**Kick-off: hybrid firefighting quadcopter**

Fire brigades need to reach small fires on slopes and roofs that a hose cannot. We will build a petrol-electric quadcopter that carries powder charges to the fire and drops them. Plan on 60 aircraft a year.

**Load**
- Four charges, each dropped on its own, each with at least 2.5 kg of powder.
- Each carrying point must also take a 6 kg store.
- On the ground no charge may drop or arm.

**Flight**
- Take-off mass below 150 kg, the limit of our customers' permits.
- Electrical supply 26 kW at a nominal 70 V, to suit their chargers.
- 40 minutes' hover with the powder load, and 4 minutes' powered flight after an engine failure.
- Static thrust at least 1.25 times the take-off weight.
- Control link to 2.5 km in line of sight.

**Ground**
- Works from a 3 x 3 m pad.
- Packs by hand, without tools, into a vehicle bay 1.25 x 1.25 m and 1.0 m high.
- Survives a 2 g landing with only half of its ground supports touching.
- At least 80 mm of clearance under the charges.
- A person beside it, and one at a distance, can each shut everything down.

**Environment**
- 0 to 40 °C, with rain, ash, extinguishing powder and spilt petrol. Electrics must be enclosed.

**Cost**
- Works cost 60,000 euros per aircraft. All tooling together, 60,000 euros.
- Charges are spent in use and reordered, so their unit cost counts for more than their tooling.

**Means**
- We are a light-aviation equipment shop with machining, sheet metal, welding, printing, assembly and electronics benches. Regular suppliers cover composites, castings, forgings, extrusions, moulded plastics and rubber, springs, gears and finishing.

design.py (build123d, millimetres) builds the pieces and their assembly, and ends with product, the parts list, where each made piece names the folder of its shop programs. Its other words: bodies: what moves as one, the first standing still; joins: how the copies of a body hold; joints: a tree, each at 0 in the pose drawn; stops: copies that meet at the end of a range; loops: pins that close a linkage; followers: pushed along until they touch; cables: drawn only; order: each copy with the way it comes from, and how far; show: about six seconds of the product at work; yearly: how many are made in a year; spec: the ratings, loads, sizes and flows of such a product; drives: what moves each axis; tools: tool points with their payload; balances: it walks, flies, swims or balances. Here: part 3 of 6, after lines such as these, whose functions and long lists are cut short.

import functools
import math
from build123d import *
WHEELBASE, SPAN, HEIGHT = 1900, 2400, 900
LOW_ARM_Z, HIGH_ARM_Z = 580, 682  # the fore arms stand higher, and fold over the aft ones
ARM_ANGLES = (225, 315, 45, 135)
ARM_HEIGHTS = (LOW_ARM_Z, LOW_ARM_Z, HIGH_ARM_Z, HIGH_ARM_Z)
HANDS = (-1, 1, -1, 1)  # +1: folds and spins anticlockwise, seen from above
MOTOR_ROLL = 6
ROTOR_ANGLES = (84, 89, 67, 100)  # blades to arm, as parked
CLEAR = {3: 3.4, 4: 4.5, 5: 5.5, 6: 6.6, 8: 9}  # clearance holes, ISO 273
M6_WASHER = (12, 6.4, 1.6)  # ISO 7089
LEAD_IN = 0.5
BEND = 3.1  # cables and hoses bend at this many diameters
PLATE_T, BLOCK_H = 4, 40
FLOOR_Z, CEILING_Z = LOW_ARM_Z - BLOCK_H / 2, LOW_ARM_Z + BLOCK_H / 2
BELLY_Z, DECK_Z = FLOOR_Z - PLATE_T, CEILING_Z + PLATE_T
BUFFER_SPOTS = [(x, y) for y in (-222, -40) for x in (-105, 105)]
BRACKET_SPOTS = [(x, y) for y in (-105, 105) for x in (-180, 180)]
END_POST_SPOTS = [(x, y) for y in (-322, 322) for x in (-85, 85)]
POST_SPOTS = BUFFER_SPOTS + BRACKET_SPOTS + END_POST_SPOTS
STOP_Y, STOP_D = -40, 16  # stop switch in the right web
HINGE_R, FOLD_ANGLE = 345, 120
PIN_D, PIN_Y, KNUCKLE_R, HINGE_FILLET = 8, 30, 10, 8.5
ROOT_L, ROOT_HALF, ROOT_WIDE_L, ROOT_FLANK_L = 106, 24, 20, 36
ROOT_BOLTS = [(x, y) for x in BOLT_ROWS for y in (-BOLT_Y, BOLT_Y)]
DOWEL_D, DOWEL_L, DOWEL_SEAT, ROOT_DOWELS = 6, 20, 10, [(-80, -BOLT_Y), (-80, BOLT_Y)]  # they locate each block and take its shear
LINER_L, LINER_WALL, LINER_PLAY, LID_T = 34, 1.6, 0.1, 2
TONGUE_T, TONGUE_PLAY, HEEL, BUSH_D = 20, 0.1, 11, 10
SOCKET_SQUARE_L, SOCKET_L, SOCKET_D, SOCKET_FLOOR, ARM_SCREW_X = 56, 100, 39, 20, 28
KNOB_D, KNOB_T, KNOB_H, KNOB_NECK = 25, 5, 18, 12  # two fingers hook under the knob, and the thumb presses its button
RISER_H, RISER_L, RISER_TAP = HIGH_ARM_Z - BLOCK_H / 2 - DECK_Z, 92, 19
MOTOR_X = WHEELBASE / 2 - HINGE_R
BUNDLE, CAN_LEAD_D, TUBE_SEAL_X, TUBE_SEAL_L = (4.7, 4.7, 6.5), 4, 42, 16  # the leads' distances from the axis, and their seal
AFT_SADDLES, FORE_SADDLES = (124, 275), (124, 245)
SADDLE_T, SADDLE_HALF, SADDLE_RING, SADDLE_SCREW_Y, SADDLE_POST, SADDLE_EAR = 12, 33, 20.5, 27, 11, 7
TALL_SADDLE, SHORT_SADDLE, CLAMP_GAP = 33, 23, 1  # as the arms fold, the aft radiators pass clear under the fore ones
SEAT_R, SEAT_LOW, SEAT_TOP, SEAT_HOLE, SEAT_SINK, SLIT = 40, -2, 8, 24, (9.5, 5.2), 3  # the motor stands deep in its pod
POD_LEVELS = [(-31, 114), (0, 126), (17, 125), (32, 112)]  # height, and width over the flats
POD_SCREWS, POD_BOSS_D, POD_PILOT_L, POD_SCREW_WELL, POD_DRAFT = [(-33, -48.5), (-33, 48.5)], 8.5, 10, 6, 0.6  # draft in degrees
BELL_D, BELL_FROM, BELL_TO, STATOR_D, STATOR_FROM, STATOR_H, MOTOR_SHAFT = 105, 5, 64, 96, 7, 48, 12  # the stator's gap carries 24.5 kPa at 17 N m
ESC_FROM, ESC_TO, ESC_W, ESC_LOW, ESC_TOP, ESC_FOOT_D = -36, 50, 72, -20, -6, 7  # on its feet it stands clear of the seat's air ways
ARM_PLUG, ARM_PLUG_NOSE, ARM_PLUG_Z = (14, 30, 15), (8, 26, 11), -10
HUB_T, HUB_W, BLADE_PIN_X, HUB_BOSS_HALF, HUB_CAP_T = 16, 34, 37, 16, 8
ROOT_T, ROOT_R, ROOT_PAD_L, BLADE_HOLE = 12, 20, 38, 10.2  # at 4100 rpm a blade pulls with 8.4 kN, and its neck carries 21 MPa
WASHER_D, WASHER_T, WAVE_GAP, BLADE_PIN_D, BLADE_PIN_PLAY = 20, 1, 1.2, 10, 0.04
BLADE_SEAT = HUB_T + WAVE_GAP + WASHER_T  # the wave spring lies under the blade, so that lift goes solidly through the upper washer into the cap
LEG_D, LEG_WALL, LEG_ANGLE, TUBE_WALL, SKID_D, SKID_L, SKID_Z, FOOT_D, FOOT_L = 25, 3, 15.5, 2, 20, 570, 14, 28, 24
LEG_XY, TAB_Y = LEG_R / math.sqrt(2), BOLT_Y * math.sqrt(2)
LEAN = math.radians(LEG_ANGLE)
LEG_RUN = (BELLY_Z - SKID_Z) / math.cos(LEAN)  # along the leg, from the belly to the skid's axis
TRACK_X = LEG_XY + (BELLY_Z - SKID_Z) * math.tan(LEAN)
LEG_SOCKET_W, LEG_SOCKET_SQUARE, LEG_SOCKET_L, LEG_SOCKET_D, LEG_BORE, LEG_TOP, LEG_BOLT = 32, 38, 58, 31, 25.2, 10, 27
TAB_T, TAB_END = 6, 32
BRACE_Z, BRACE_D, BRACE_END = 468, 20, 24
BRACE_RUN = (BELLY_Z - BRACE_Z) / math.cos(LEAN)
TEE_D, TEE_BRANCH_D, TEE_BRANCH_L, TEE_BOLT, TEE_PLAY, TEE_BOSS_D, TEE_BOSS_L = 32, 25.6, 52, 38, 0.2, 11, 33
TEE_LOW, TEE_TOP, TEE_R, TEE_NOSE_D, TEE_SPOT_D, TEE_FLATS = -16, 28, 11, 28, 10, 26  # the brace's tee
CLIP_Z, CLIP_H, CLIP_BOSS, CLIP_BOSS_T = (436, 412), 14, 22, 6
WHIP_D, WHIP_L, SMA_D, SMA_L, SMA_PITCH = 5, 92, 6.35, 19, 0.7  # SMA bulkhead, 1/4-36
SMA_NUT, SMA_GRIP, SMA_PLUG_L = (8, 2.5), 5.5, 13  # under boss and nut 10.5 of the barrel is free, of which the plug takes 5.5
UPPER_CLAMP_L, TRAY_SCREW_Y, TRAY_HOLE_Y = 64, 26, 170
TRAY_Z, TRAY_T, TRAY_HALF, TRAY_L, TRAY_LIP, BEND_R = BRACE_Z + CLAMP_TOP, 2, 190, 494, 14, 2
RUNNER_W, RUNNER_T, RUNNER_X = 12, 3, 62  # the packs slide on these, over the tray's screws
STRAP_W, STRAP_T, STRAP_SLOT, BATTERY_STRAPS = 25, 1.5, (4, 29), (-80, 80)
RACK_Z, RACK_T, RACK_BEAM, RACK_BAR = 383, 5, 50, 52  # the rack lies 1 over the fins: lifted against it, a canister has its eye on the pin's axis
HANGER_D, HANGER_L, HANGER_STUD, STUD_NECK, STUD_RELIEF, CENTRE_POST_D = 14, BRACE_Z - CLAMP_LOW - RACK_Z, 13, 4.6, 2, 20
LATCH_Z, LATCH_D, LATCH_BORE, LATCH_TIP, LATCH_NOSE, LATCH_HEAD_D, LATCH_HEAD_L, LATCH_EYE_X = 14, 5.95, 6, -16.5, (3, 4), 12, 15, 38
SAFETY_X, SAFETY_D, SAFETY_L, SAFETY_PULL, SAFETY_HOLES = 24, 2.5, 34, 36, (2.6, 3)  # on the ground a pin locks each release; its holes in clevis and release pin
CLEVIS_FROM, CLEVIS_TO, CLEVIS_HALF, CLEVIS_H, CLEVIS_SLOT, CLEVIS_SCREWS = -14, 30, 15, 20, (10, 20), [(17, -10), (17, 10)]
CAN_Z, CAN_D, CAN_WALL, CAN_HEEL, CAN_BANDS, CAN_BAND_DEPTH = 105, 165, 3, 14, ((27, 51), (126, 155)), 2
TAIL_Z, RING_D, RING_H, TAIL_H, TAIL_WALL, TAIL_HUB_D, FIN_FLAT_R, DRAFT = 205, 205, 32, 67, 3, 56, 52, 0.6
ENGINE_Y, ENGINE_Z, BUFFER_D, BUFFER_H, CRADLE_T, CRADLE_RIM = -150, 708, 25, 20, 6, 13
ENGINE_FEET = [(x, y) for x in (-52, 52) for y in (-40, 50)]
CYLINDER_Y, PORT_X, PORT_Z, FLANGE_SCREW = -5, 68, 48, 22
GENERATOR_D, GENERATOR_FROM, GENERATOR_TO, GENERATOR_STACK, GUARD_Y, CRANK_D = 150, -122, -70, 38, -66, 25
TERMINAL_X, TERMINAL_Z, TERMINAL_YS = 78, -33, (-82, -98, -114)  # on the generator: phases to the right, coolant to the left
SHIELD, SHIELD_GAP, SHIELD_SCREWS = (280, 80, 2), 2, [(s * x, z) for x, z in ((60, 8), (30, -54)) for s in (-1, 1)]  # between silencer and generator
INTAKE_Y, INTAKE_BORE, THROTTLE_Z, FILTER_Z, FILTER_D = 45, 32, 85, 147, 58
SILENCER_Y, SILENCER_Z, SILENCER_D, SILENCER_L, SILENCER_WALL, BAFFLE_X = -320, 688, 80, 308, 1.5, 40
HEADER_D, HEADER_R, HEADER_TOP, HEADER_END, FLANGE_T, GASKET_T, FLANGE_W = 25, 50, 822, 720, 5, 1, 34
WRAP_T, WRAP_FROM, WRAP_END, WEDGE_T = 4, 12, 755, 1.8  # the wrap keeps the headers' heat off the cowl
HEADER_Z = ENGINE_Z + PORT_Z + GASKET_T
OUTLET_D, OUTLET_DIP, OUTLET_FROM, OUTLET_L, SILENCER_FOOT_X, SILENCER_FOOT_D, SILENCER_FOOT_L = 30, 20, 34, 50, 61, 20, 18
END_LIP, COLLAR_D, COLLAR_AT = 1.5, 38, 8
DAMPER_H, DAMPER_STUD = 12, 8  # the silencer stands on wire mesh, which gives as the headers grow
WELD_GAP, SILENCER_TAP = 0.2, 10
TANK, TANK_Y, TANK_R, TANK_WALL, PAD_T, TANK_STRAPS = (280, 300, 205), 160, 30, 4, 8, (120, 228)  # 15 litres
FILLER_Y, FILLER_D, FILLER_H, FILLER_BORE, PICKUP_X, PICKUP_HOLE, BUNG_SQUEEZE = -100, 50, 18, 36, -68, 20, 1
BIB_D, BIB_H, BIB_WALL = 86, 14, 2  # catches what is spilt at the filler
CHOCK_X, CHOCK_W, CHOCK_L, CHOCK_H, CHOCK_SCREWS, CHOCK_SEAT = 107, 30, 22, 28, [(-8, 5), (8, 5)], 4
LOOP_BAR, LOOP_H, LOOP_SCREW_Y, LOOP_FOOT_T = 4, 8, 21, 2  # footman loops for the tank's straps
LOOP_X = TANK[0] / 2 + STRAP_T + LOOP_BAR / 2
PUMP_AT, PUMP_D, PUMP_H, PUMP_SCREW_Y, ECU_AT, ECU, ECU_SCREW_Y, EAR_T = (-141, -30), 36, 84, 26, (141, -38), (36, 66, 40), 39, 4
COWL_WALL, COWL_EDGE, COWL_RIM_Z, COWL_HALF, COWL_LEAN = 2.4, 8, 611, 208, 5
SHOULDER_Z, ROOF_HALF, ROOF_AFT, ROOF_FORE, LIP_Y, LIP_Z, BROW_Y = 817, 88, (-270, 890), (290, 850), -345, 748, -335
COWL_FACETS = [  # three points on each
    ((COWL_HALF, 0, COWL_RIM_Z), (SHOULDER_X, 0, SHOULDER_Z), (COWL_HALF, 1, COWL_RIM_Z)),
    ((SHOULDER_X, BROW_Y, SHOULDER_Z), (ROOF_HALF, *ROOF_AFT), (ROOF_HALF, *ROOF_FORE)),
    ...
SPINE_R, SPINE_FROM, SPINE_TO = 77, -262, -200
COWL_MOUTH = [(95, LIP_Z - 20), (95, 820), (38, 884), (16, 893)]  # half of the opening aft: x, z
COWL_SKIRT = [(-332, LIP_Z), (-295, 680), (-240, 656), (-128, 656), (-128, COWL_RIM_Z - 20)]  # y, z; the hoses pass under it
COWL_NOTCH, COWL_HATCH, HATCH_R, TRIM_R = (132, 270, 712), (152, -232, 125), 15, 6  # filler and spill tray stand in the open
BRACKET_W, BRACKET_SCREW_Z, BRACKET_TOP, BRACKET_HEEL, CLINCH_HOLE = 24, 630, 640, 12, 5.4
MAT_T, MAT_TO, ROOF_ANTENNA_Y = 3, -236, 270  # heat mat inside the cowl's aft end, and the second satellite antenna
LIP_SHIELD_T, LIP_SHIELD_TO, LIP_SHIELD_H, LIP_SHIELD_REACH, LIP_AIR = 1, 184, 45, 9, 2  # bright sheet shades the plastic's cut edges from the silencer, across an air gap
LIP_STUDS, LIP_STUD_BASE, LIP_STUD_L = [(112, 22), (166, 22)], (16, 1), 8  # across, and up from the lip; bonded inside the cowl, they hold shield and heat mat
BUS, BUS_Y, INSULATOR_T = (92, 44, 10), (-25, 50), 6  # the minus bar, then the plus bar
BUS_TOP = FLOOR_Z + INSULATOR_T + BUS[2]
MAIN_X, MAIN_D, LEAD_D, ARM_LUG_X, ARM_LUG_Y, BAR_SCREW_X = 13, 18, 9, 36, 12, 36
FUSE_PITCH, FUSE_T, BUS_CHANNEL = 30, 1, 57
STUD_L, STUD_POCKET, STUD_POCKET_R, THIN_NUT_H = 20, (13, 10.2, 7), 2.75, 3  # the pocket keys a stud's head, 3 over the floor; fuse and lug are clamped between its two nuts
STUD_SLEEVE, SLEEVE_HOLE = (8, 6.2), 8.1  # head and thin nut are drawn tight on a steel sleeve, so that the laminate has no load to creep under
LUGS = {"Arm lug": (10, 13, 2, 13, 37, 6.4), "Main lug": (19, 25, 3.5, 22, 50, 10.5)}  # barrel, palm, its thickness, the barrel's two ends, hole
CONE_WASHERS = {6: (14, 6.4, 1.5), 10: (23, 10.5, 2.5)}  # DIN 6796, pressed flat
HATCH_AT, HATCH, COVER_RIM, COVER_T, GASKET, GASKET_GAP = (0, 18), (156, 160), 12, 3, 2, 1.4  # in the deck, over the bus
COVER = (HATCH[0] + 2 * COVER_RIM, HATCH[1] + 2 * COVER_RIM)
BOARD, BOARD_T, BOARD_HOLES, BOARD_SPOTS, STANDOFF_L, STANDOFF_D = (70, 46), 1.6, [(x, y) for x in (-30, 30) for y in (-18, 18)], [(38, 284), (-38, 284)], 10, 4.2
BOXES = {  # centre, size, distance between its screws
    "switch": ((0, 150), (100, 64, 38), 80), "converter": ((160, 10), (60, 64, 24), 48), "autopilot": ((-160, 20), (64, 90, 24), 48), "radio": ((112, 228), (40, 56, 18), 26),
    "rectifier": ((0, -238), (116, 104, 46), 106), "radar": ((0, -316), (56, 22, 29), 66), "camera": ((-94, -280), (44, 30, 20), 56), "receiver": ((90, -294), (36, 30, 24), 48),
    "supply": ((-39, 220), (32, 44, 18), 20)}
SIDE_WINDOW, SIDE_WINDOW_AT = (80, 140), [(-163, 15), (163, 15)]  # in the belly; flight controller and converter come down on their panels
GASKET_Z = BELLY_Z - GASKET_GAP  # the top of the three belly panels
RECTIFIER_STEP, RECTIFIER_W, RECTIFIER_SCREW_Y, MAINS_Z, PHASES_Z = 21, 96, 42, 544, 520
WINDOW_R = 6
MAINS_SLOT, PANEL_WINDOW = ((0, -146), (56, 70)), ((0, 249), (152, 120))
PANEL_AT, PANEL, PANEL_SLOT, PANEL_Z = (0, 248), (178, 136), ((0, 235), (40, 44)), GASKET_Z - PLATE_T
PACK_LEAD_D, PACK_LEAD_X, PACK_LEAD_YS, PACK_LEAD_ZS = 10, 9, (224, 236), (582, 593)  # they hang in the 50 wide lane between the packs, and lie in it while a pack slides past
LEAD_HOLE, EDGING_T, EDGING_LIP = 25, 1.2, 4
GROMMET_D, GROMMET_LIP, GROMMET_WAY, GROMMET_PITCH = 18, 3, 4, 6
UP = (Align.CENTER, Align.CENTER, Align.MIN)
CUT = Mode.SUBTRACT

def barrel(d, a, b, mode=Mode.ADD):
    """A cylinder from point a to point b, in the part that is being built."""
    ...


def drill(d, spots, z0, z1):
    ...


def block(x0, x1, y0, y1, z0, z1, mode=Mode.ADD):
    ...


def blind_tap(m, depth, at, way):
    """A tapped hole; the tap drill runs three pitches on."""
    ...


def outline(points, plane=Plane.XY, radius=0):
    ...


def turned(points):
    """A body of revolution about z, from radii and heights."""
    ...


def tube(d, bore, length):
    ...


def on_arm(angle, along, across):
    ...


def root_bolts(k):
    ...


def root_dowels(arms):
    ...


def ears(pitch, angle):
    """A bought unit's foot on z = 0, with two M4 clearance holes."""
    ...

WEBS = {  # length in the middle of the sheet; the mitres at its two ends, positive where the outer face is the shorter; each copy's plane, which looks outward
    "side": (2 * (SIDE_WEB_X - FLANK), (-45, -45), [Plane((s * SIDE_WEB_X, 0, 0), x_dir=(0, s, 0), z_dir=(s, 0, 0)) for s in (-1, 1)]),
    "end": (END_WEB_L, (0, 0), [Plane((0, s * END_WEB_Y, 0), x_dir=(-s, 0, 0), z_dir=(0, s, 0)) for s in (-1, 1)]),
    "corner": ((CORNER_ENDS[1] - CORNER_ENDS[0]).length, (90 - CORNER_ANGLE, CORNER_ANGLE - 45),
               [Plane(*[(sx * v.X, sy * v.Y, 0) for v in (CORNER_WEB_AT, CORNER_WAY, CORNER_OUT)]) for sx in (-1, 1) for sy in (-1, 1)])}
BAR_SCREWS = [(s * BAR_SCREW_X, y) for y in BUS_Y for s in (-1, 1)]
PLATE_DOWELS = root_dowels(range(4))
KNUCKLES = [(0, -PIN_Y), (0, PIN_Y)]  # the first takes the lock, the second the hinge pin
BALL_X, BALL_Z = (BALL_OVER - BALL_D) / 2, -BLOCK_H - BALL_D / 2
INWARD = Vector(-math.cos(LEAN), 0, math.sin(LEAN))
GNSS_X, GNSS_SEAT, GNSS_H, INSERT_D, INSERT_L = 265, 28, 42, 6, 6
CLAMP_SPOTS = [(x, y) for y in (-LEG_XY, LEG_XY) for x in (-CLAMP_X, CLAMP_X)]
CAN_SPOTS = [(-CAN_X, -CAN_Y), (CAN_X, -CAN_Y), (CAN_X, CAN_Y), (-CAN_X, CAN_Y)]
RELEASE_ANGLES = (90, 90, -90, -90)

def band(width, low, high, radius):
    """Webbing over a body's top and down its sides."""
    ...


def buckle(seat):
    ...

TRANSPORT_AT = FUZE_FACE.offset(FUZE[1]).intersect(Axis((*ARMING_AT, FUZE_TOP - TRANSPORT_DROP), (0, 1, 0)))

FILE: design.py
def make_generator_guard():
    """Its end looks aft along z; y is up."""
    r, length = GENERATOR_D / 2, GUARD_Y - GENERATOR_FROM
    with BuildPart() as guard:
        add(turned([(30, 0), (r, 0), (r, length - 4), (r - 4, length), (0, length), (0, 0)]))
        block(-TERMINAL_X, TERMINAL_X, TERMINAL_Z - 10, TERMINAL_Z + 10, GUARD_Y - TERMINAL_YS[0] - 8, length)
        for x, y in SHIELD_SCREWS:
            barrel(10, (x, y, length - 4), (x, y, length + SHIELD_GAP))
        for a in range(30, 180, 40):  # the heads of its screws
            barrel(7, (*on_arm(a, r - 10, 0), length), (*on_arm(a, r - 10, 0), length + 1.5))
        add(turned([(0, 0), (30, 0), (30, 3), (r - 3, 3), (r - 3, length - 5), (r - 5, length - 3), (0, length - 3)]), mode=CUT)
        for a in range(0, 181, 15):  # vents, away from the silencer
            barrel(10, (*on_arm(a, r - 5, 0), length / 2), (*on_arm(a, r + 1, 0), length / 2), CUT)
        drill(4, SHIELD_SCREWS, length - 3, length + SHIELD_GAP)
    return guard.part


def make_heat_shield():
    with BuildPart() as shield:
        with BuildSketch():
            with Locations((0, SILENCER_Z - ENGINE_Z)):
                RectangleRounded(*SHIELD[:2], 10)
        extrude(amount=SHIELD[2])
        drill(CLEAR[4], SHIELD_SCREWS, 0, SHIELD[2])
    return shield.part


def make_engine_controller():
    with BuildPart() as box:
        Box(*ECU, align=UP)
        fillet(box.edges().filter_by(Axis.Y).group_by(Axis.Z)[-1], 4)
        add(ears(2 * ECU_SCREW_Y, 90))
    return box.part


def make_air_filter():
    r = FILTER_D / 2
    return turned([(INTAKE_BORE / 2, 0), (r - 5, 0), (r, 8), (r, 72), (r - 4, 76), (0, 76), (0, 70), (INTAKE_BORE / 2, 70)])


def make_throttle_plate():
    with BuildPart() as throttle:
        barrel(6, (-22, 0, 0), (30, 0, 0))
        Cylinder(INTAKE_BORE / 2 - 0.3, 1.5)
    return throttle.part


def make_throttle_servo():
    with BuildPart() as servo:
        block(22, 58, -10, 10, -10, 30)
        barrel(6.1, (22, 0, 0), (30.1, 0, 0), CUT)
    return servo.part


def make_cradle():
    (x, aft), fore, foot = BUFFER_SPOTS[1], BUFFER_SPOTS[2][1], SILENCER_FOOT_X + 16
    bay = ENGINE_Y + ENGINE_FEET[1][1] + 18  # cut back to here over the deck's hatch
    half = [(x - CRADLE_RIM - 2, bay), (x - CRADLE_RIM - 2, fore + 16), (x + CRADLE_RIM, fore + 16), (x + CRADLE_RIM, aft - 16), (foot, aft - 40), (foot, SILENCER_Y - 16)]
    with BuildPart() as cradle:
        extrude(outline(half + [(-u, v) for u, v in reversed(half)], radius=10), CRADLE_T, dir=(0, 0, 1))
        with BuildSketch():
            for y, size in ((-272, (84, 86)), (-155, (70, 90))):
                with Locations((0, y)):
                    RectangleRounded(*size, 10)
        extrude(amount=CRADLE_T, mode=CUT)
        drill(CLEAR[6], BUFFER_SPOTS + [(u, ENGINE_Y + v) for u, v in ENGINE_FEET] + [(s * SILENCER_FOOT_X, SILENCER_Y) for s in (-1, 1)], 0, CRADLE_T)
    return cradle.part


def make_mesh_damper():
    with BuildPart() as damper:
        Cylinder(SILENCER_FOOT_D / 2, DAMPER_H, align=UP)
        fillet(damper.edges().filter_by(GeomType.CIRCLE), 2)
        barrel(6, (0, 0, DAMPER_H), (0, 0, DAMPER_H + DAMPER_STUD))
        drill(6, [(0, 0)], 0, 7)
    return damper.part


def make_rubber_mount():
    with BuildPart() as mount:
        Cylinder(BUFFER_D / 2, BUFFER_H, align=UP)
        barrel(6, (0, 0, 0), (0, 0, -18))
        drill(6, [(0, 0)], BUFFER_H - 7, BUFFER_H)
    return mount.part


# ======== Silencer: the shell lies along z, x is up, -y aft
OUTLET_WAY = Vector(-math.sin(math.radians(OUTLET_DIP)), -math.cos(math.radians(OUTLET_DIP)), 0)
PLUG_WAYS = [Vector(math.cos(math.radians(a)), math.sin(math.radians(a)), 0) for a in (45, 165)]
SHELL_HOLES = [(HEADER_D, s * PORT_X, Vector(1, 0, 0)) for s in (-1, 1)] + [(SILENCER_FOOT_D + 0.25, s * SILENCER_FOOT_X, Vector(-1, 0, 0)) for s in (-1, 1)] + \
    [(OUTLET_D + 0.25, 0, OUTLET_WAY)] + [(6, s * BAFFLE_X, way) for s in (-1, 1) for way in PLUG_WAYS]  # the last for plug welds
SHELL_L = SILENCER_L - 2 * SILENCER_WALL


def make_silencer_shell():
    with BuildPart() as shell:
        with Locations((0, 0, -SHELL_L / 2)):
            add(tube(SILENCER_D, SILENCER_D - 2 * SILENCER_WALL, SHELL_L))
        for d, z, way in SHELL_HOLES:
            barrel(d, (0, 0, z), Vector(0, 0, z) + way * SILENCER_D, CUT)
    return shell.part


def make_silencer_end():
    with BuildPart() as end:
        Cylinder(SILENCER_D / 2 + END_LIP, SILENCER_WALL, align=UP)
    return end.part


def make_baffle():
    with BuildPart() as baffle:
        Cylinder(SILENCER_D / 2 - SILENCER_WALL - WELD_GAP / 2, SILENCER_WALL)
        with PolarLocations(24, 8):
            Hole(5)
    return baffle.part


HEADER_REACH, HEADER_RISE, HEADER_DROP = ENGINE_Y + CYLINDER_Y - SILENCER_Y, HEADER_TOP - HEADER_Z, HEADER_TOP - HEADER_END


def along_header(d, wall, start, end):
    with BuildPart() as pipe:
        with BuildLine() as path:
            FilletPolyline((0, 0, start), (0, 0, HEADER_RISE), (0, -HEADER_REACH, HEADER_RISE), (0, -HEADER_REACH, end), radius=HEADER_R)
        with BuildSketch(Plane.XY.offset(start)):
            Circle(d / 2)
            Circle(d / 2 - wall, mode=CUT)
        sweep(path=path.line)
    return pipe.part


def make_header():
    return along_header(HEADER_D, SILENCER_WALL, 0, HEADER_RISE - HEADER_DROP)


def make_header_wrap():
    return along_header(HEADER_D + 2 * WRAP_T, WRAP_T, WRAP_FROM, WRAP_END - HEADER_Z)


def port_flange(thickness, bore):
    with BuildPart() as flange:
        with BuildSketch():
            SlotOverall(2 * FLANGE_SCREW + 20, FLANGE_W)
            Circle(bore / 2, mode=CUT)
        extrude(amount=thickness)
        drill(CLEAR[5], [(-FLANGE_SCREW, 0), (FLANGE_SCREW, 0)], 0, thickness)
    return flange.part


def make_header_flange():
    return port_flange(FLANGE_T, HEADER_D + WELD_GAP)


def make_exhaust_gasket():
    return port_flange(GASKET_T, HEADER_D - 3)


def make_outlet():
    return tube(OUTLET_D, OUTLET_D - 2 * SILENCER_WALL, OUTLET_L)


def make_outlet_collar():
    return tube(COLLAR_D, OUTLET_D + WELD_GAP, FLANGE_T)


def make_silencer_foot():
    with BuildPart() as foot:
        Cylinder(SILENCER_FOOT_D / 2, SILENCER_FOOT_L, align=UP)
        chamfer(foot.edges().filter_by(GeomType.CIRCLE), LEAD_IN)
        blind_tap(6, SILENCER_TAP, (0, 0, 0), (0, 0, 1))
    return foot.part

# ======== Tank
def tank_body(inset):
    w, l, h = TANK
    with BuildPart() as body:
        with Locations((0, 0, h / 2)):
            Box(w - 2 * inset, l - 2 * inset, h - 2 * inset)
        fillet(body.edges(), TANK_R - inset)
        barrel(FILLER_D - 2 * inset, (0, FILLER_Y, h - 10), (0, FILLER_Y, h + FILLER_H - inset))
        fillet(body.edges().filter_by_position(Axis.Z, h - inset - 0.1, h - inset + 0.1).filter_by(GeomType.CIRCLE), 1.5 + inset)
        fillet(body.edges().sort_by(Axis.Z)[-1], TANK_WALL + 0.5 - inset)
    return body.part


def make_tank():
    with BuildPart() as tank:
        add(tank_body(0))
        add(tank_body(TANK_WALL), mode=CUT)
        drill(FILLER_BORE, [(0, FILLER_Y)], TANK[2], TANK[2] + FILLER_H)
        drill(PICKUP_HOLE, [(PICKUP_X, 0)], TANK[2] - 10, TANK[2])
    return tank.part


def make_tank_pad():
    with BuildPart() as pad:
        with BuildSketch():
            RectangleRounded(TANK[0] - 2 * TANK_R, TANK[1] - 2 * TANK_R, 6)
            with Locations((HATCH_AT[0], HATCH_AT[1] - TANK_Y)):
                RectangleRounded(COVER[0] + 4, COVER[1] + 4, WINDOW_R, mode=CUT)
        extrude(amount=PAD_T)
    return pad.part


def make_tank_chock():
    """It cradles the tank's lower edge; the tank's end is y = 0."""
    with BuildPart() as chock:
        block(-CHOCK_W / 2, CHOCK_W / 2, -4, CHOCK_L - 4, 0, CHOCK_H)
        barrel(2 * TANK_R + 0.4, (-CHOCK_W, TANK_R, PAD_T + TANK_R), (CHOCK_W, TANK_R, PAD_T + TANK_R), CUT)
        drill(CLEAR[4], CHOCK_SCREWS, 0, CHOCK_H)
        drill(8.5, CHOCK_SCREWS, CHOCK_SEAT, CHOCK_H)
    return chock.part


def make_tank_strap():
    """Its ends go round the bars of two footman loops; the deck is z = 0."""
    top = PAD_T + TANK[2]
    with BuildPart() as strap:
        add(band(TANK[0], 0, top, TANK_R))
        split(bisect_by=Plane.XY.offset(LOOP_H))
        for x in (-LOOP_X, LOOP_X):
            barrel(LOOP_BAR + 2 * STRAP_T - 0.2, (x, -STRAP_W / 2, LOOP_H), (x, STRAP_W / 2, LOOP_H))
            barrel(LOOP_BAR, (x, -STRAP_W, LOOP_H), (x, STRAP_W, LOOP_H), CUT)
        buckle(Plane.XY.offset(top))
    return strap.part


def make_footman_loop():
    post = STRAP_W / 2 + 2.5
    with BuildPart() as loop:
        barrel(LOOP_BAR, (0, -post, LOOP_H), (0, post, LOOP_H))
        for s in (-1, 1):
            block(-3, 3, s * (post - 1.5), s * (post + 1.5), 0, LOOP_H + 3)
            block(-5, 5, s * (post - 1.5), s * (LOOP_SCREW_Y + 5), 0, LOOP_FOOT_T)
        drill(CLEAR[4], [(0, -LOOP_SCREW_Y), (0, LOOP_SCREW_Y)], 0, LOOP_FOOT_T)
    return loop.part


def make_spill_tray():
    """It grips the filler's neck; its drain looks to +x."""
    neck, rim = FILLER_D / 2 - 0.3, BIB_D / 2
    with BuildPart() as tray:
        add(turned([(neck + 2, 0), (rim, 0), (rim, BIB_H), (rim - BIB_WALL, BIB_H), (rim - BIB_WALL, BIB_WALL), (neck + 3, BIB_WALL), (neck + 3, 7), (neck, 7), (neck, 2)]))
        barrel(8, (rim - 1, 0, 5), (rim + 10, 0, 5))
        barrel(5.5, (rim - 3, 0, 5), (rim + 10, 0, 5), CUT)
    return tray.part


def make_filler_cap():
    with BuildPart() as cap:
        Cylinder(FILLER_D / 2 + 3, 8, align=UP)
        with PolarLocations(FILLER_D / 2 + 5, 12):
            Cylinder(4, 8, align=UP, mode=CUT)
        barrel(FILLER_BORE + 2 * BUNG_SQUEEZE, (0, 0, 0), (0, 0, -FILLER_H))
    return cap.part


def make_fuel_pickup():
    """A weighted filter on a soft hose, which follows the fuel as the aircraft leans; drawn hanging straight"""
    bung, low = PICKUP_HOLE / 2 + BUNG_SQUEEZE, TANK_WALL + 1 - TANK[2]
    return turned([(0, low), (5, low), (8, low + 4), (8, low + 20), (3, low + 26), (3, -10), (bung - 2, -10), (bung + 0.5, -TANK_WALL), (bung, -TANK_WALL), (bung, 0), (16, 0), (16, 5), (8, 5), (8, 14), (0, 14)])


def make_fuel_pump():
    with BuildPart() as pump:
        Cylinder(PUMP_D / 2, PUMP_H, align=UP)
        fillet(pump.edges().sort_by(Axis.Z)[-1], 4)
        add(ears(2 * PUMP_SCREW_Y, 90))
    return pump.part


# ======== Cowl
def facet_plane(corners, side=1):
    a, b, c = (Vector(side * x, y, z) for x, y, z in corners)
    out = (b - a).cross(c - a).normalized()
    return Plane(a, z_dir=out if out.dot(a - Vector(0, 0, 700)) > 0 else -out)


@functools.cache
def cowl_body(inset):
    roof = Vector(0, ROOF_FORE[0] - ROOF_AFT[0], ROOF_FORE[1] - ROOF_AFT[1]).normalized()
    axis = Vector(0, SPINE_FROM, HEIGHT - SPINE_R / roof.Y)
    with BuildPart() as body:
        with Locations((0, 0, HEIGHT - 160)):
            Box(600, 900, 340)
        for corners in COWL_FACETS:
            for side in (1, -1) if corners[0][0] else (1,):
                split(bisect_by=facet_plane(corners, side).offset(-COWL_EDGE), keep=Keep.BOTTOM)
        offset(amount=COWL_EDGE - inset, kind=Kind.ARC)
        with BuildPart() as spine:  # the arch over the opening aft
            barrel(2 * (SPINE_R - COWL_EDGE), axis - roof * 60, axis + roof * (SPINE_TO - SPINE_FROM))
            split(bisect_by=Plane.XY.offset(HEIGHT - 40))
            split(bisect_by=facet_plane(COWL_FACETS[4]).offset(-COWL_EDGE), keep=Keep.BOTTOM)
            offset(amount=COWL_EDGE - inset, kind=Kind.ARC)
    return body.part


def cowl_screw(x, y):
    """On the cowl's outside; z points out."""
    side = math.copysign(1, x)
    at = (side * (COWL_HALF - (BRACKET_SCREW_Z - COWL_RIM_Z) * math.tan(math.radians(COWL_LEAN))), y, BRACKET_SCREW_Z)
    return Plane(at, z_dir=facet_plane(COWL_FACETS[0], side).z_dir)


def on_facet(n, at, way, side=1):
    """Where a line meets the middle of that facet's wall."""
    return facet_plane(COWL_FACETS[n], side).offset(-COWL_WALL / 2).intersect(Axis(at, way))


def cowl_trims(side):
    """The cuts from aft (side 0) or from one flank: the cutter's axis, then each edge and its depth."""
    low, past = COWL_RIM_Z - 20, COWL_HALF + 20
    if side:
        aft, fore, top = COWL_NOTCH
        edges = {"skirt": ([(LIP_Y - 30, LIP_Z), *COWL_SKIRT, (LIP_Y - 30, low)], 6), "notch": ([(aft, low), (aft, top), (fore, top), (fore, low)], 12)}
        return Vector(side, 0, 0), {name: ([on_facet(0, (0, y, z), (1, 0, 0), side) for y, z in edge], depth) for name, (edge, depth) in edges.items()}
    edges = {"lip": ([(past, low), (past, LIP_Z)], 6), "mouth": (COWL_MOUTH, 10)}
    return Vector(0, -1, 0), {
        name: ([on_facet(3 + (z > SHOULDER_Z), (x, 0, z), (0, 1, 0)) for x, z in half + [(-x, z) for x, z in reversed(half)]], depth) for name, (half, depth) in edges.items()}


def cowl_skin(outside, inside):
    """What lies between two insets of the cowl's body, trimmed."""
    with BuildPart() as skin:
        add(cowl_body(outside))
        add(cowl_body(inside), mode=CUT)
        split(bisect_by=Plane.XY.offset(COWL_RIM_Z))
        for way, trims in map(cowl_trims, (0, 1, -1)):
            for edge, depth in trims.values():
                floor = Plane(min(edge, key=way.dot) - way * (depth + inside - COWL_WALL), z_dir=way)
                with BuildSketch(floor):
                    add(outline([tuple(floor.to_local_coords(corner))[:2] for corner in edge]))
                    offset(amount=-TRIM_R, kind=Kind.INTERSECTION)
                    offset(amount=TRIM_R, kind=Kind.ARC)
                extrude(amount=120, dir=way, mode=CUT)
    return skin.part


ROOF_ANTENNA = Plane(facet_plane(COWL_FACETS[2]).intersect(Axis((0, ROOF_ANTENNA_Y, 0), (0, 0, 1))), z_dir=facet_plane(COWL_FACETS[2]).z_dir)


LIP_FACE = Plane((0, LIP_Y, LIP_Z), x_dir=(1, 0, 0), z_dir=facet_plane(COWL_FACETS[3]).z_dir)
LIP_SEATS = [LIP_FACE.location * Pos(s * x, y, -COWL_WALL) * Rot(180, 0, 0) for s in (-1, 1) for x, y in LIP_STUDS]  # z points into the cowl


def make_cowl():
    with BuildPart() as cowl:
        add(cowl_skin(0, COWL_WALL))
        width, aft, fore = COWL_HATCH
        with BuildSketch(Plane.XY.offset(SHOULDER_Z)):
            with Locations((0, (aft + fore) / 2)):
                RectangleRounded(width, fore - aft, HATCH_R)
        extrude(amount=100, mode=CUT)
        for spot in BRACKET_SPOTS:
            with Locations(cowl_screw(*spot)):
                Cylinder(CLEAR[4] / 2, 10, mode=CUT)
        with Locations(ROOF_ANTENNA):
            Cylinder(CLEAR[5] / 2, 10, mode=CUT)
    return cowl.part


def make_heat_mat():
    with BuildPart() as mat:
        add(cowl_skin(COWL_WALL, COWL_WALL + MAT_T))
        split(bisect_by=Plane.XZ.offset(-MAT_TO))
        with Locations(*LIP_SEATS):
            Cylinder(CLEAR[3] / 2, 20, mode=CUT)
            Cylinder(LIP_STUD_BASE[0] / 2, 2 * LIP_STUD_BASE[1], mode=CUT)  # it gives over the studs' bases
    return mat.part


LIP_BENDS = (COWL_MOUTH[0][0] - LIP_AIR + LIP_SHIELD_T, LIP_SHIELD_T - LIP_AIR)  # x and y where its two folds begin; their radius is the sheet's thickness


def make_right_lip_shield():
    """It lies on the heat mat, with x across and y up from the lip; one fold passes under the lip, one round the mouth's edge."""
    t, (x0, y0) = LIP_SHIELD_T, LIP_BENDS
    with BuildPart() as shield:
        block(x0, LIP_SHIELD_TO, y0, LIP_SHIELD_H, 0, t)
        for start, out, run in (((x0 + t, y0, 0), (0, -1, 0), (LIP_SHIELD_TO - x0 - t, 0, 0)), ((x0, y0 + t, 0), (-1, 0, 0), (0, LIP_SHIELD_H - y0 - t, 0))):
            with BuildSketch(Plane(start, x_dir=out, z_dir=Vector(out).cross(Vector(0, 0, 1)))):
                with Locations((0, 2 * t)):
                    Circle(2 * t)
                    Circle(t, mode=CUT)
                    Rectangle(2 * t, 2 * t, align=(Align.MIN, Align.MAX), mode=Mode.INTERSECT)
                with Locations((t, 2 * t)):
                    Rectangle(t, LIP_SHIELD_REACH - t, align=Align.MIN)
            extrude(amount=Vector(run).length, dir=run)
        drill(CLEAR[3], LIP_STUDS, 0, t)
    return shield.part


def make_left_lip_shield():
    with BuildPart() as shield:
        add(make_right_lip_shield())
        mirror(about=Plane.YZ, mode=Mode.REPLACE)
    return shield.part


def bracket_wall(z, inset):
    """x and z of a point this far inside the cowl's inner face, from a bracket's foot screw."""
    lean = math.radians(COWL_LEAN)
    return COWL_HALF - BRACKET_SPOTS[1][0] - (z + DECK_Z - COWL_RIM_Z) * math.tan(lean) - (COWL_WALL + inset) / math.cos(lean), z


CLINCH_AT = Plane(Pos(-BRACKET_SPOTS[1][0], 0, -DECK_Z) * cowl_screw(1, 0).location)


def make_cowl_bracket():
    lean, t, wall, top = math.radians(COWL_LEAN), TRAY_T, bracket_wall, BRACKET_TOP - DECK_Z
    with BuildPart() as bracket:
        extrude(outline([(-BRACKET_HEEL, 0), wall(0, 0), wall(top, 0), wall(top - t * math.sin(lean), t), wall(t, t), (-BRACKET_HEEL, t)], Plane.XZ), BRACKET_W / 2, both=True)
        for corner, radius in ((wall(t, t), BEND_R), (wall(0, 0), BEND_R + t)):
            fillet(bracket.edges().filter_by(Axis.Y).sort_by_distance((corner[0], 0, corner[1]))[0], radius)
        drill(CLEAR[6], [(0, 0)], 0, t)
        with Locations(CLINCH_AT):
            Cylinder(CLINCH_HOLE / 2, 12, mode=CUT)
    return bracket.part


# ======== Electrics
BAR_LUGS = [(x, y) for y in (-ARM_LUG_Y, ARM_LUG_Y) for x in (-ARM_LUG_X, ARM_LUG_X)]
BAR_MAIN, BAR_TAPS = (-MAIN_X, 0), [(-BAR_SCREW_X, 0), (BAR_SCREW_X, 0)]
MAIN_SCREWS, MAIN_RELIEF = [(s * MAIN_X, y) for s, y in zip((-1, 1), BUS_Y)], 12
FUSE_POSTS = [(x + math.copysign(FUSE_PITCH, x), BUS_Y[1] + y) for x, y in BAR_LUGS]
CHEEK_H = INSULATOR_T + BUS[2] - THIN_NUT_H  # a stud's thin nut lies flush with the bar


def make_tray_edging():
    """A U-section strip, laid round a hole for leads."""
    r, t, lip = LEAD_HOLE / 2, EDGING_T, EDGING_LIP
    return turned([(r - t, -t), (r + lip, -t), (r + lip, 0), (r, 0), (r, TRAY_T), (r + lip, TRAY_T), (r + lip, TRAY_T + t), (r - t, TRAY_T + t)])


def make_lead_grommet():
    r, t, lip = GROMMET_D / 2, EDGING_T, GROMMET_D / 2 + GROMMET_LIP
    with BuildPart() as grommet:
        add(turned([(0, -t), (r, -t), (r + 1, 0), (r, 0), (r, PLATE_T), (lip, PLATE_T), (lip, PLATE_T + t), (0, PLATE_T + t)]))
        with GridLocations(GROMMET_PITCH, GROMMET_PITCH, 2, 2):
            Cylinder(GROMMET_WAY / 2, 4 * PLATE_T, mode=CUT)
    return grommet.part


def mains(s):
    """From the rectifier up to a bus bar's lug: minus on the left (s = -1), plus on the right."""
    barrel_d, _, palm, _, reach, _ = LUGS["Main lug"]
    z, start = BUS_TOP + barrel_d / 2 + palm * (s > 0), BOXES["rectifier"][0][1] + BOXES["rectifier"][1][1] / 2
    return [(s * MAIN_X, y, level) for y, level in ((start, MAINS_Z), (start + 22, MAINS_Z), (start + 78, z), (BUS_Y[s > 0] - reach, z))]


def pack_lead(side, s):
    """Where one pole of one pack's lead rises through the service panel, and its height in the bay."""
    outer = side == s
    return side * PACK_LEAD_X, PACK_LEAD_YS[outer], PACK_LEAD_ZS[outer]


SERVO_LEADS = [(-2, 246, 510, 596), (2, 246, 510, 596), (2, 251, 504, 589), (-2, 251, 504, 589)]  # through the panel; their heights over the tray and in the bay


def make_mains_seal():
    with BuildPart() as seal:
        with BuildSketch(Plane.XY.offset(BELLY_Z)):
            with Locations(MAINS_SLOT[0]):
                RectangleRounded(*MAINS_SLOT[1], WINDOW_R)
        extrude(amount=PLATE_T)
        for s in (-1, 1):
            with BuildLine() as run:
                FilletPolyline(*mains(s), radius=BEND * MAIN_D)
            with BuildSketch(Plane(mains(s)[0], z_dir=(0, 1, 0))):
                Circle(MAIN_D / 2 + 0.2)
            sweep(path=run.line, mode=CUT)
    return seal.part


def make_panel_seal():
    with BuildPart() as seal:
        with BuildSketch():
            with Locations(PANEL_SLOT[0]):
                RectangleRounded(*PANEL_SLOT[1], WINDOW_R)
        extrude(amount=PLATE_T)
        drill(PACK_LEAD_D + 0.6, [pack_lead(side, s)[:2] for side in (-1, 1) for s in (-1, 1)], 0, PLATE_T)
        drill(3, [lead[:2] for lead in SERVO_LEADS], 0, PLATE_T)
    return seal.part


def make_bus_plate():
    """The plus bar is the minus bar turned half round."""
    with BuildPart() as bus:
        Box(*BUS, align=UP)
        fillet(bus.edges().filter_by(Axis.Z), 3)
        drill(6, BAR_LUGS + BAR_TAPS, 0, BUS[2])
        drill(10, [BAR_MAIN], 0, BUS[2])
    return bus.part


def make_bus_insulator():
    half, post, reach = BUS[0] / 2 + 4, ARM_LUG_X + FUSE_PITCH, BUS[1] / 2 + 4
    side = [(half, BUS_Y[0] - reach), (half, BUS_Y[1] - reach), (2 * post - BUS_CHANNEL, BUS_Y[1] - reach), (2 * post - BUS_CHANNEL, BUS_Y[1] + reach)]
    with BuildPart() as insulator:
        extrude(outline(side + [(-x, y) for x, y in reversed(side)], radius=5.5), CHEEK_H, dir=(0, 0, 1))
        block(-BUS_CHANNEL, BUS_CHANNEL, BUS_Y[0] - reach, BUS_Y[1] + reach, INSULATOR_T, CHEEK_H, CUT)  # each cheek carries the outer ends of two fuses
        drill(CLEAR[6], BAR_SCREWS, 0, INSULATOR_T)
        drill(SLEEVE_HOLE, FUSE_POSTS, 0, CHEEK_H)
        with BuildSketch():
            with Locations(*FUSE_POSTS):
                RectangleRounded(*STUD_POCKET[:2], STUD_POCKET_R)
        extrude(amount=STUD_POCKET[2], mode=CUT)
        drill(MAIN_RELIEF, MAIN_SCREWS, INSULATOR_T / 2, INSULATOR_T)  # room for the main screws' tips
    return insulator.part


def lug(name):
    d, palm, thick, start, end, bore = LUGS[name]
    with BuildPart() as piece:
        with BuildSketch():
            SlotCenterPoint((start / 2, 0), (start, 0), palm)
        extrude(amount=thick)
        barrel(d, (start, 0, d / 2), (end, 0, d / 2))
        drill(bore, [(0, 0)], 0, thick)
    return piece.part


def make_arm_lug():
    return lug("Arm lug")


def make_main_lug():
    return lug("Main lug")


def make_arm_fuse():
    with BuildPart() as fuse:
        with BuildSketch():
            with Locations((FUSE_PITCH / 2, 0)):
                SlotCenterToCenter(FUSE_PITCH, 12)
        extrude(amount=FUSE_T)
        block(FUSE_PITCH / 2 - 7, FUSE_PITCH / 2 + 7, -6, 6, 0, 7)
        drill(6.4, [(0, 0), (FUSE_PITCH, 0)], 0, FUSE_T)
    return fuse.part


def unit(name, radius=3):
    """A bought box that stands on z = 0, with two M4 holes in that face."""
    _, size, pitch = BOXES[name]
    with BuildPart() as box:
        Box(*size, align=UP)
        fillet(box.edges().filter_by(Axis.Y), radius)
        drill(4, [(-pitch / 2, 0), (pitch / 2, 0)], 0, 8)
    return box.part


def finned(name, count):
    w, l, h = BOXES[name][1]
    with BuildPart() as box:
        add(unit(name, 2))
        with Locations((0, 0, h)):
            with GridLocations((w - 6) / count, 1, count, 1):
                Box(w / count / 2, l, h / 1.6, mode=CUT)
    return box.part


def make_battery_switch():
    return unit("switch")


def make_converter():
    return finned("converter", 7)


def make_avionics_supply():
    return unit("supply")


def make_flight_controller():
    return unit("autopilot")


def make_radio():
    return unit("radio")


def make_rectifier():
    (w, l, h), pitch = BOXES["rectifier"][1:]
    with BuildPart() as box:
        Box(w, l, RECTIFIER_STEP, align=UP)
        Box(RECTIFIER_W, l, h, align=UP)
        fillet(box.edges().filter_by(Axis.Y).group_by(Axis.Z)[-1], 3)
        drill(CLEAR[4], [(s * pitch / 2, t * RECTIFIER_SCREW_Y) for s in (-1, 1) for t in (-1, 1)], 0, RECTIFIER_STEP)
    return box.part


def eared(name, radius):
    """A bought box that stands on z = 0, with an ear at each end."""
    _, size, pitch = BOXES[name]
    with BuildPart() as box:
        Box(*size, align=UP)
        fillet(box.edges().filter_by(Axis.Y), radius)
        add(ears(pitch, 0))
    return box.part


def make_radar():
    return eared("radar", 5)


def make_stop_receiver():
    return eared("receiver", 3)


def make_camera():
    with BuildPart() as camera:
        add(eared("camera", 3))
        with Locations((0, 0, 38)):
            Sphere(23)
        barrel(22, (0, 0, 38), (0, -24, 44))
    return camera.part


def make_stop_switch():
    return turned([(0, -26), (7.5, -26), (7.5, -10), (STOP_D / 2, -10), (STOP_D / 2, 0), (10, 0), (10, 3), (5, 3), (5, 7), (12, 7), (11, 12), (0, 13)])


def bare_board():
    with BuildPart() as board:
        with BuildSketch():
            Rectangle(*BOARD)
        extrude(amount=BOARD_T)
        drill(3.2, BOARD_HOLES, 0, BOARD_T)
    return board.part


def make_governor_board():
    return bare_board()


def make_release_board():
    return bare_board()


# ======== Standard parts
def hex_socket(across, top, depth):
    with BuildPart() as key:
        with BuildSketch(Plane.XY.offset(top - depth)):
            RegularPolygon(across / 2, 6, major_radius=False)
        extrude(amount=depth)
    return key.part


@functools.cache
def make_cap_screw(m, length):  # ISO 4762
    head, key = {3: (5.5, 2.5), 4: (7, 3), 5: (8.5, 4), 6: (10, 5)}[m]
    with BuildPart() as screw:
        add(turned([(0, -length), (m * 0.38, -length), (m / 2, m * 0.12 - length), (m / 2, 0), (head / 2, 0), (head / 2, m * 0.9), (head / 2 - m * 0.1, m), (0, m)]))
        add(hex_socket(key, m, m * 0.55), mode=CUT)
    return screw.part


@functools.cache
def make_button_screw(m, length):  # ISO 7380
    head, key, high = {3: 5.7, 4: 7.6, 6: 10.5, 10: 17.5}[m], {3: 2, 4: 2.5, 6: 4, 10: 6}[m], 0.55 * m
    with BuildPart() as screw:
        add(turned([(0, -length), (m * 0.38, -length), (m / 2, m * 0.12 - length), (m / 2, 0), (head / 2, 0), (head / 2, high * 0.15), (head * 0.45, high * 0.4), (head * 0.24, high), (0, high)]))
        add(hex_socket(key, high, high * 0.6), mode=CUT)
    return screw.part


@functools.cache
def make_tapping_screw(length):
    return turned([(0, -length), (0.3, -length), (1.45, 2.3 - length), (1.45, 0), (2.75, 0), (2.75, 1.4), (1.8, 2.4), (0, 2.4)])


@functools.cache
def make_shoulder_screw(d, length):  # ISO 7379; z = 0 is the shoulder's end
    m, thread, neck, head, high = {8: (6, 11, 2.6, 13, 5.5), 4: (3, 7, 1.5, 7, 3)}[d]
    r = d / 2 - 0.015
    with BuildPart() as screw:
        add(turned([(0, -thread), (m / 2, -thread), (m / 2, -neck), (m * 0.38, -neck), (m * 0.38, 0), (r, 0), (r, length), (head / 2, length), (head / 2, length + high - 0.5), (head / 2 - 0.5, length + high), (0, length + high)]))
        add(hex_socket(d / 2, length + high, high * 0.55), mode=CUT)
    return screw.part


def hex_nut(m, across, high, collar=0):
    with BuildPart() as nut:
        add(hex_socket(across, high, high))
        if collar:
            Cylinder(across * 0.46, collar, align=UP)
        drill(m, [(0, 0)], 0, max(high, collar))
    return nut.part


@functools.cache
def make_lock_nut(m):  # ISO 10511
    return hex_nut(m, *{4: (7, 3.2, 5), 5: (8, 4.7, 6.2), 6: (10, 5.2, 7)}[m])


def make_panel_nut():
    return hex_nut(STOP_D, 19, 3)


def make_antenna_nut():
    return hex_nut(SMA_D, *SMA_NUT)


def make_coax_plug():
    """The bulkhead's barrel ends at z = 0."""
    with BuildPart() as plug:
        add(hex_socket(SMA_NUT[0], 2.5, SMA_GRIP + 2.5))
        barrel(4.5, (0, 0, 0), (0, 0, SMA_PLUG_L))
        drill(SMA_D, [(0, 0)], -SMA_GRIP, 0.5)
    return plug.part


def make_clinch_nut():
    return turned([(2, -0.9), (CLINCH_HOLE / 2, -0.9), (CLINCH_HOLE / 2, 0), (3.95, 0), (3.95, 2), (2, 2)])


def make_lip_stud():
    (base, t), tip = LIP_STUD_BASE, LIP_STUD_BASE[1] + LIP_STUD_L
    return turned([(0, 0), (base / 2, 0), (base / 2, t), (1.5, t), (1.5, tip - 0.3), (1.2, tip), (0, tip)])


def make_lip_nut():  # DIN 6925
    return hex_nut(3, 5.5, 2.4, 3.7)


def make_insert():
    return turned([(2.5, -INSERT_L), (INSERT_D / 2, -INSERT_L), (INSERT_D / 2, 0), (2.5, 0)])


def make_bus_stud():  # ISO 4017
    with BuildPart() as screw:
        add(hex_socket(10, 4, 4))
        add(turned([(0, -STUD_L), (2.4, -STUD_L), (3, 0.6 - STUD_L), (3, 0), (0, 0)]))
    return screw.part


def make_stud_sleeve():
    return tube(*STUD_SLEEVE, CHEEK_H - STUD_POCKET[2])


def make_stud_nut():  # ISO 4035
    return hex_nut(6, 10, THIN_NUT_H)


def make_lug_nut():  # ISO 4032
    return hex_nut(6, 10, 5.2)


def make_roof_nut():  # ISO 4032
    return hex_nut(5, 8, 4.7)


def make_dowel():  # ISO 2338
    with BuildPart() as pin:
        Cylinder(DOWEL_D / 2, DOWEL_L, align=UP)
        chamfer(pin.edges().filter_by(GeomType.CIRCLE), 0.6)
    return pin.part


def make_thumb_screw():  # M4 x 20, with a narrow head that stays clear of the pack
    with BuildPart() as screw:
        add(turned([(0, -20), (1.6, -20), (2, -19.6), (2, 0), (4, 0), (4, 3.5), (5.5, 3.5), (5.5, 9.1), (5.1, 9.5), (0, 9.5)]))
        with Locations((0, 0, 6.5)):
            with PolarLocations(5.5, 18):
                Box(0.8, 0.8, 6, rotation=(0, 0, 45), mode=CUT)
    return screw.part


def make_cone_washer(m):
    return tube(*CONE_WASHERS[m])


def make_standoff():
    return tube(STANDOFF_D, 3, STANDOFF_L)


def make_plain_washer():
    return tube(*M6_WASHER)


def make_hinge_bush():
    return tube(BUSH_D, PIN_D + 0.02, TONGUE_T)


def make_friction_washer():
    return tube(WASHER_D, BLADE_PIN_D + 0.3, WASHER_T)


def make_wave_spring():  # at its fitted height; its two leaves and their waves are left undrawn
    return tube(WASHER_D, BLADE_PIN_D + 0.5, WAVE_GAP)


def make_wedge_washer():
    return tube(9, 5.4, WEDGE_T)


# ======== Where each copy stands
def aim(at, way):
    return Plane(at, z_dir=way).location


def over(spots, z):
    return [Pos(x, y, z) for x, y in spots]


def under(spots, z):
    return [Pos(x, y, z) * Rot(180, 0, 0) for x, y in spots]


def on(frames, *places):
    return [frame * place for frame in frames for place in places]


def in_tab(spot):
    return abs(abs(spot[0]) - LEG_XY) < 1


def bolts(arms, tab):
    return [spot for k in arms for spot in root_bolts(k) if in_tab(spot) == tab]


X, Y, Z = Vector(1, 0, 0), Vector(0, 1, 0), Vector(0, 0, 1)
AFT, FORE, FOUR = (0, 1), (2, 3), range(4)
ARMS = [Rot(0, 0, a) * Pos(HINGE_R, 0, z) for a, z in zip(ARM_ANGLES, ARM_HEIGHTS)]
HANDED = [arm * Rot(180 * (hand < 0), 0, 0) for arm, hand in zip(ARMS, HANDS)]  # y points to the hinge pin
HINGES = [arm * Pos(0, hand * PIN_Y, 0) for arm, hand in zip(ARMS, HANDS)]
LOCKS = [arm * Pos(0, -hand * PIN_Y, BLOCK_H / 2) for arm, hand in zip(ARMS, HANDS)]
BALLS = on(LOCKS, *[Rot(0, 0, a) * Pos(BALL_X, 0, BALL_Z) for a in (0, 180)])
COOLERS = [arm * Rot(180 * (k in FORE), 0, 0) for k, arm in enumerate(ARMS)]  # z points to the radiator
SADDLES = [COOLERS[k] * Pos(x, 0, 0) for k in FOUR for x in (AFT_SADDLES if k in AFT else FORE_SADDLES)]
RADIATORS = [COOLERS[k] * Pos(0, 0, TALL_SADDLE if k in AFT else SHORT_SADDLE) for k in FOUR]
PODS = [arm * Pos(MOTOR_X, 0, 0) * Rot(hand * MOTOR_ROLL, 0, 0) for arm, hand in zip(ARMS, HANDS)]
MOTORS = on(PODS, Pos(0, 0, SEAT_TOP))
BELLS = [motor * Rot(0, 0, a) for motor, a in zip(MOTORS, ROTOR_ANGLES)]
HUBS = on(BELLS, Pos(0, 0, BELL_TO))
PIVOTS = on(HUBS, *[Rot(0, 0, a) * Pos(BLADE_PIN_X, 0, 0) for a in (0, 180)])
BLADES = on(PIVOTS, Pos(0, 0, BLADE_SEAT + ROOT_T / 2))
LEGS = [Pos(sx * LEG_XY, sy * LEG_XY, BELLY_Z) * Rot(0, 0, 90 - sx * 90) * Rot(0, -LEG_ANGLE, 0) for sx, sy in ((-1, -1), (1, -1), (1, 1), (-1, 1))]
BRACE_TEES, SKID_TEES = on(LEGS, Pos(0, 0, -BRACE_RUN)), on(LEGS, Pos(0, 0, -LEG_RUN))
SKIDS = [Rot(0, 0, a) * Pos(TRACK_X, 0, SKID_Z) * Rot(0, -LEG_ANGLE, 0) * Rot(90, 0, 0) for a in (180, 0)]
LEG_CLIPS = [leg * Pos(0, 0, (z - BELLY_Z) / math.cos(LEAN)) * Rot(0, 0, a) for leg, z, a in zip(LEGS, CLIP_Z, (90, 0))]
WHIP = LEG_CLIPS[1] * Pos(0, CLIP_BOSS, 0) * Rot(0, LEG_ANGLE, 0) * Pos(0, 0, CLIP_BOSS_T / 2)
ANTENNA_CLIP = ARMS[2] * Plane((GNSS_X, 0, 0), x_dir=Y, z_dir=X).location
CLAMPS = over(CLAMP_SPOTS, BRACE_Z)
BATTERY_STOPS = over([(x, y - math.copysign(TRAY_SCREW_Y, y)) for x, y in CLAMP_SPOTS], TRAY_Z + TRAY_T)
CHOCKS = [Pos(0, TANK_Y, DECK_Z) * Rot(0, 0, a) * Pos(s * CHOCK_X, -TANK[1] / 2, 0) for a in (0, 180) for s in (-1, 1)]
PACK_Z = TRAY_Z + TRAY_T + RUNNER_T
RELEASES = [Pos(x, y, RACK_Z) * Rot(0, 0, a) for (x, y), a in zip(CAN_SPOTS, RELEASE_ANGLES)]
SAFETIES = [release * aim((SAFETY_X, -hand * CLEVIS_HALF, LATCH_Z), Y * -hand) for release, hand in zip(RELEASES, HANDS)]  # each is drawn outboard
CANS = over(CAN_SPOTS, CAN_Z)
TRANSPORTS = on(CANS, aim(TRANSPORT_AT + Z * TAIL_Z, -Y))
ENGINE = Pos(0, ENGINE_Y, ENGINE_Z)
SHIELD_AT = ENGINE * Plane((0, GENERATOR_FROM - SHIELD_GAP, 0), x_dir=X, z_dir=-Y).location
PORTS = [Pos(s * PORT_X, ENGINE_Y + CYLINDER_Y, HEADER_Z) for s in (-1, 1)]
FLANGE_SEATS = on(PORTS, *over([(-FLANGE_SCREW, 0), (FLANGE_SCREW, 0)], FLANGE_T))
SILENCER = Plane((0, SILENCER_Y, SILENCER_Z), x_dir=Z, z_dir=-X).location

SILENCER_FEET = [(s * SILENCER_FOOT_X, SILENCER_Y) for s in (-1, 1)]
TANK_AT = Pos(0, TANK_Y, DECK_Z + PAD_T)
LIP_BACK = Pos(0, 0, -COWL_WALL - MAT_T - LIP_SHIELD_T)
BUSES = [Pos(0, y, FLOOR_Z + INSULATOR_T) * Rot(0, 0, a) for y, a in zip(BUS_Y, (0, 180))]
ARM_SIDES = (-1, 1, 1, -1)
LUG_ANGLES = ((-90, 0), (-70, 58))  # on the right side, minus then plus: to the aft arm, to the fore arm
FUSES = [Pos(s * ARM_LUG_X, BUS_Y[1] + ARM_LUG_Y * (1 if k in FORE else -1), BUS_TOP) * Rot(0, 0, 90 - s * 90) for k, s in enumerate(ARM_SIDES)]
MAIN_SEATS = over(MAIN_SCREWS, BUS_TOP)
ARM_PALM, MAIN_PALM = LUGS["Arm lug"][2], LUGS["Main lug"][2]
STAY_Z = RACK_Z - RACK_T - HANGER_L
SIDE_PANELS = [Pos(*at, GASKET_Z) * Rot(0, 0, a) for at, a in zip(SIDE_WINDOW_AT, (0, 180))]


def webs(kind):
    return [Pos(0, 0, LOW_ARM_Z) * plane.location for plane in WEBS[kind][2]]


def lug_seat(k, bus):
    """Minus on its bar, plus on the outer end of that arm's fuse; x runs along the lead."""
    s, fore = ARM_SIDES[k], k in FORE
    at = Pos(s * (ARM_LUG_X + bus * FUSE_PITCH), BUS_Y[bus] + ARM_LUG_Y * (1 if fore else -1), BUS_TOP + bus * FUSE_T)
    return at * Rot(0, 0, 90 - s * (90 - LUG_ANGLES[bus][fore]))


def arm_lug(k, bus):
    """Those on the minus bar hang their barrels down, so that the plus leads pass over them."""
    return lug_seat(k, bus) * (Pos() if bus else Pos(0, 0, ARM_PALM) * Rot(180, 0, 0))


def leg_bolts(end):
    """Heads (end 1) or nuts (end -1) of the bolts through the legs' ends."""
    return on(LEGS, aim((end * LEG_SOCKET_W / 2, 0, -LEG_BOLT), X * end)) + on(SKID_TEES, aim((end * TEE_BOSS_L / 2, 0, TEE_BOLT), X * end))


def tee_bolts(end):
    return on(SKID_TEES, aim(X * end * TEE_BOSS_L / 2, X * end))


def brace_bolts(end, along):
    """Through the leg (along 0), or through the brace."""
    return on(BRACE_TEES, aim(INWARD * along + Y * end * (TEE_FLATS if along else TEE_D) / 2, Y * end))


LUG_TOPS = on(FUSES, Pos(0, 0, FUSE_T)) + [lug_seat(k, bus) * Pos(0, 0, ARM_PALM) for bus in (0, 1) for k in FOUR]  # the fuses' inner ends, the minus lugs, the plus lugs
AT = {
    "Lower plate": [Pos(0, 0, BELLY_Z)], "Upper plate": [Pos(0, 0, CEILING_Z)],
    "Left web": webs("side")[:1], "Right web": webs("side")[1:], "End web": webs("end"), "Corner web": webs("corner"),
    "Frame post": over(POST_SPOTS, FLOOR_Z),
    "Post screw": under(POST_SPOTS, BELLY_Z) + over(END_POST_SPOTS, DECK_Z) + over(BRACKET_SPOTS, DECK_Z + TRAY_T),
    "Hinge root": HANDED, "Hinge socket": HANDED, "Root lid": on(ARMS[2:], Pos(0, 0, BLOCK_H / 2)), "Bore plug": on(ARMS[2:], aim(X * -ROOT_L, -X)),
    "Tube seal": [ARMS[k] * Plane(X * TUBE_SEAL_X, x_dir=Y, z_dir=X).location * Rot(0, 0, -90 * HANDS[k] * (k in AFT)) for k in FOUR],
    "Hinge liner": on(ARMS, aim((0, 0, 0), X)) + on(ARMS, aim((0, 0, 0), -X)) + on(ARMS[:2], aim(X * -ROOT_L, X)),
    "Dowel": over(PLATE_DOWELS, BELLY_Z) + over(root_dowels(AFT), DECK_Z - DOWEL_L) + over(root_dowels(FORE), DECK_Z + DOWEL_SEAT - DOWEL_L) + over(root_dowels(FORE), DECK_Z + RISER_H - DOWEL_SEAT),
    "Riser": on(ARMS[2:], Pos(0, 0, DECK_Z - HIGH_ARM_Z)), "Corner block": on(ARMS[2:], Pos(0, 0, FLOOR_Z - HIGH_ARM_Z)),
    "Root screw": over(bolts(AFT, False), DECK_Z) + on(ARMS[2:], *over(ROOT_BOLTS, BLOCK_H / 2 + LID_T)),
    "Frame screw": over(bolts(AFT, True), DECK_Z) + under(bolts(FORE, False), BELLY_Z),
    "Fore leg screw": under(bolts(FORE, True), BELLY_Z - TAB_T),
    "Root nut": under(bolts(AFT, False), BELLY_Z) + under(bolts(AFT, True), BELLY_Z - TAB_T),
    "Hinge bush": on(ARMS, *over(KNUCKLES, -TONGUE_T / 2)),
    "Hinge pin": on(HINGES, Pos(0, 0, -BLOCK_H / 2)), "Hinge washer": on(HINGES, aim(Z * -BLOCK_H / 2, -Z)), "Hinge nut": on(HINGES, aim(Z * (-BLOCK_H / 2 - M6_WASHER[2]), -Z)),
    "Lock pin": LOCKS, "Lock button": on(LOCKS, Pos(0, 0, KNOB_H)), "Lock ball": BALLS,
    "Arm tube": [arm * Pos(SOCKET_FLOOR, 0, 0) * Rot(0, 90, 0) * Rot(0, 0, 90 - hand * 90) for arm, hand in zip(ARMS, HANDS)],
    "Arm screw": on(ARMS, *[aim((ARM_SCREW_X, 0, s * BLOCK_H / 2), Z * s) for s in (-1, 1)]),
    "Tall saddle": on(SADDLES[:4], Plane((0, 0, 0), x_dir=Y, z_dir=X).location), "Short saddle": on(SADDLES[4:], Plane((0, 0, 0), x_dir=Y, z_dir=X).location),
    "Saddle cap": on(SADDLES, Plane((0, 0, 0), x_dir=-Y, z_dir=X).location),
    "Tall saddle screw": on(SADDLES[:4], *under([(0, -SADDLE_SCREW_Y), (0, SADDLE_SCREW_Y)], -SADDLE_EAR)),
    "Short saddle screw": on(SADDLES[4:], *under([(0, -SADDLE_SCREW_Y), (0, SADDLE_SCREW_Y)], -SADDLE_EAR)),
    "Aft radiator": RADIATORS[:2], "Fore radiator": RADIATORS[2:],
    "Motor mount": PODS, "Upper shell": PODS, "Lower shell": PODS, "Speed controller": PODS,
    "Arm plug": on(PODS, Pos(ESC_FROM, 0, ARM_PLUG_Z)), "Pod screw": on(PODS, *over(POD_SCREWS, POD_LEVELS[-2][0])),
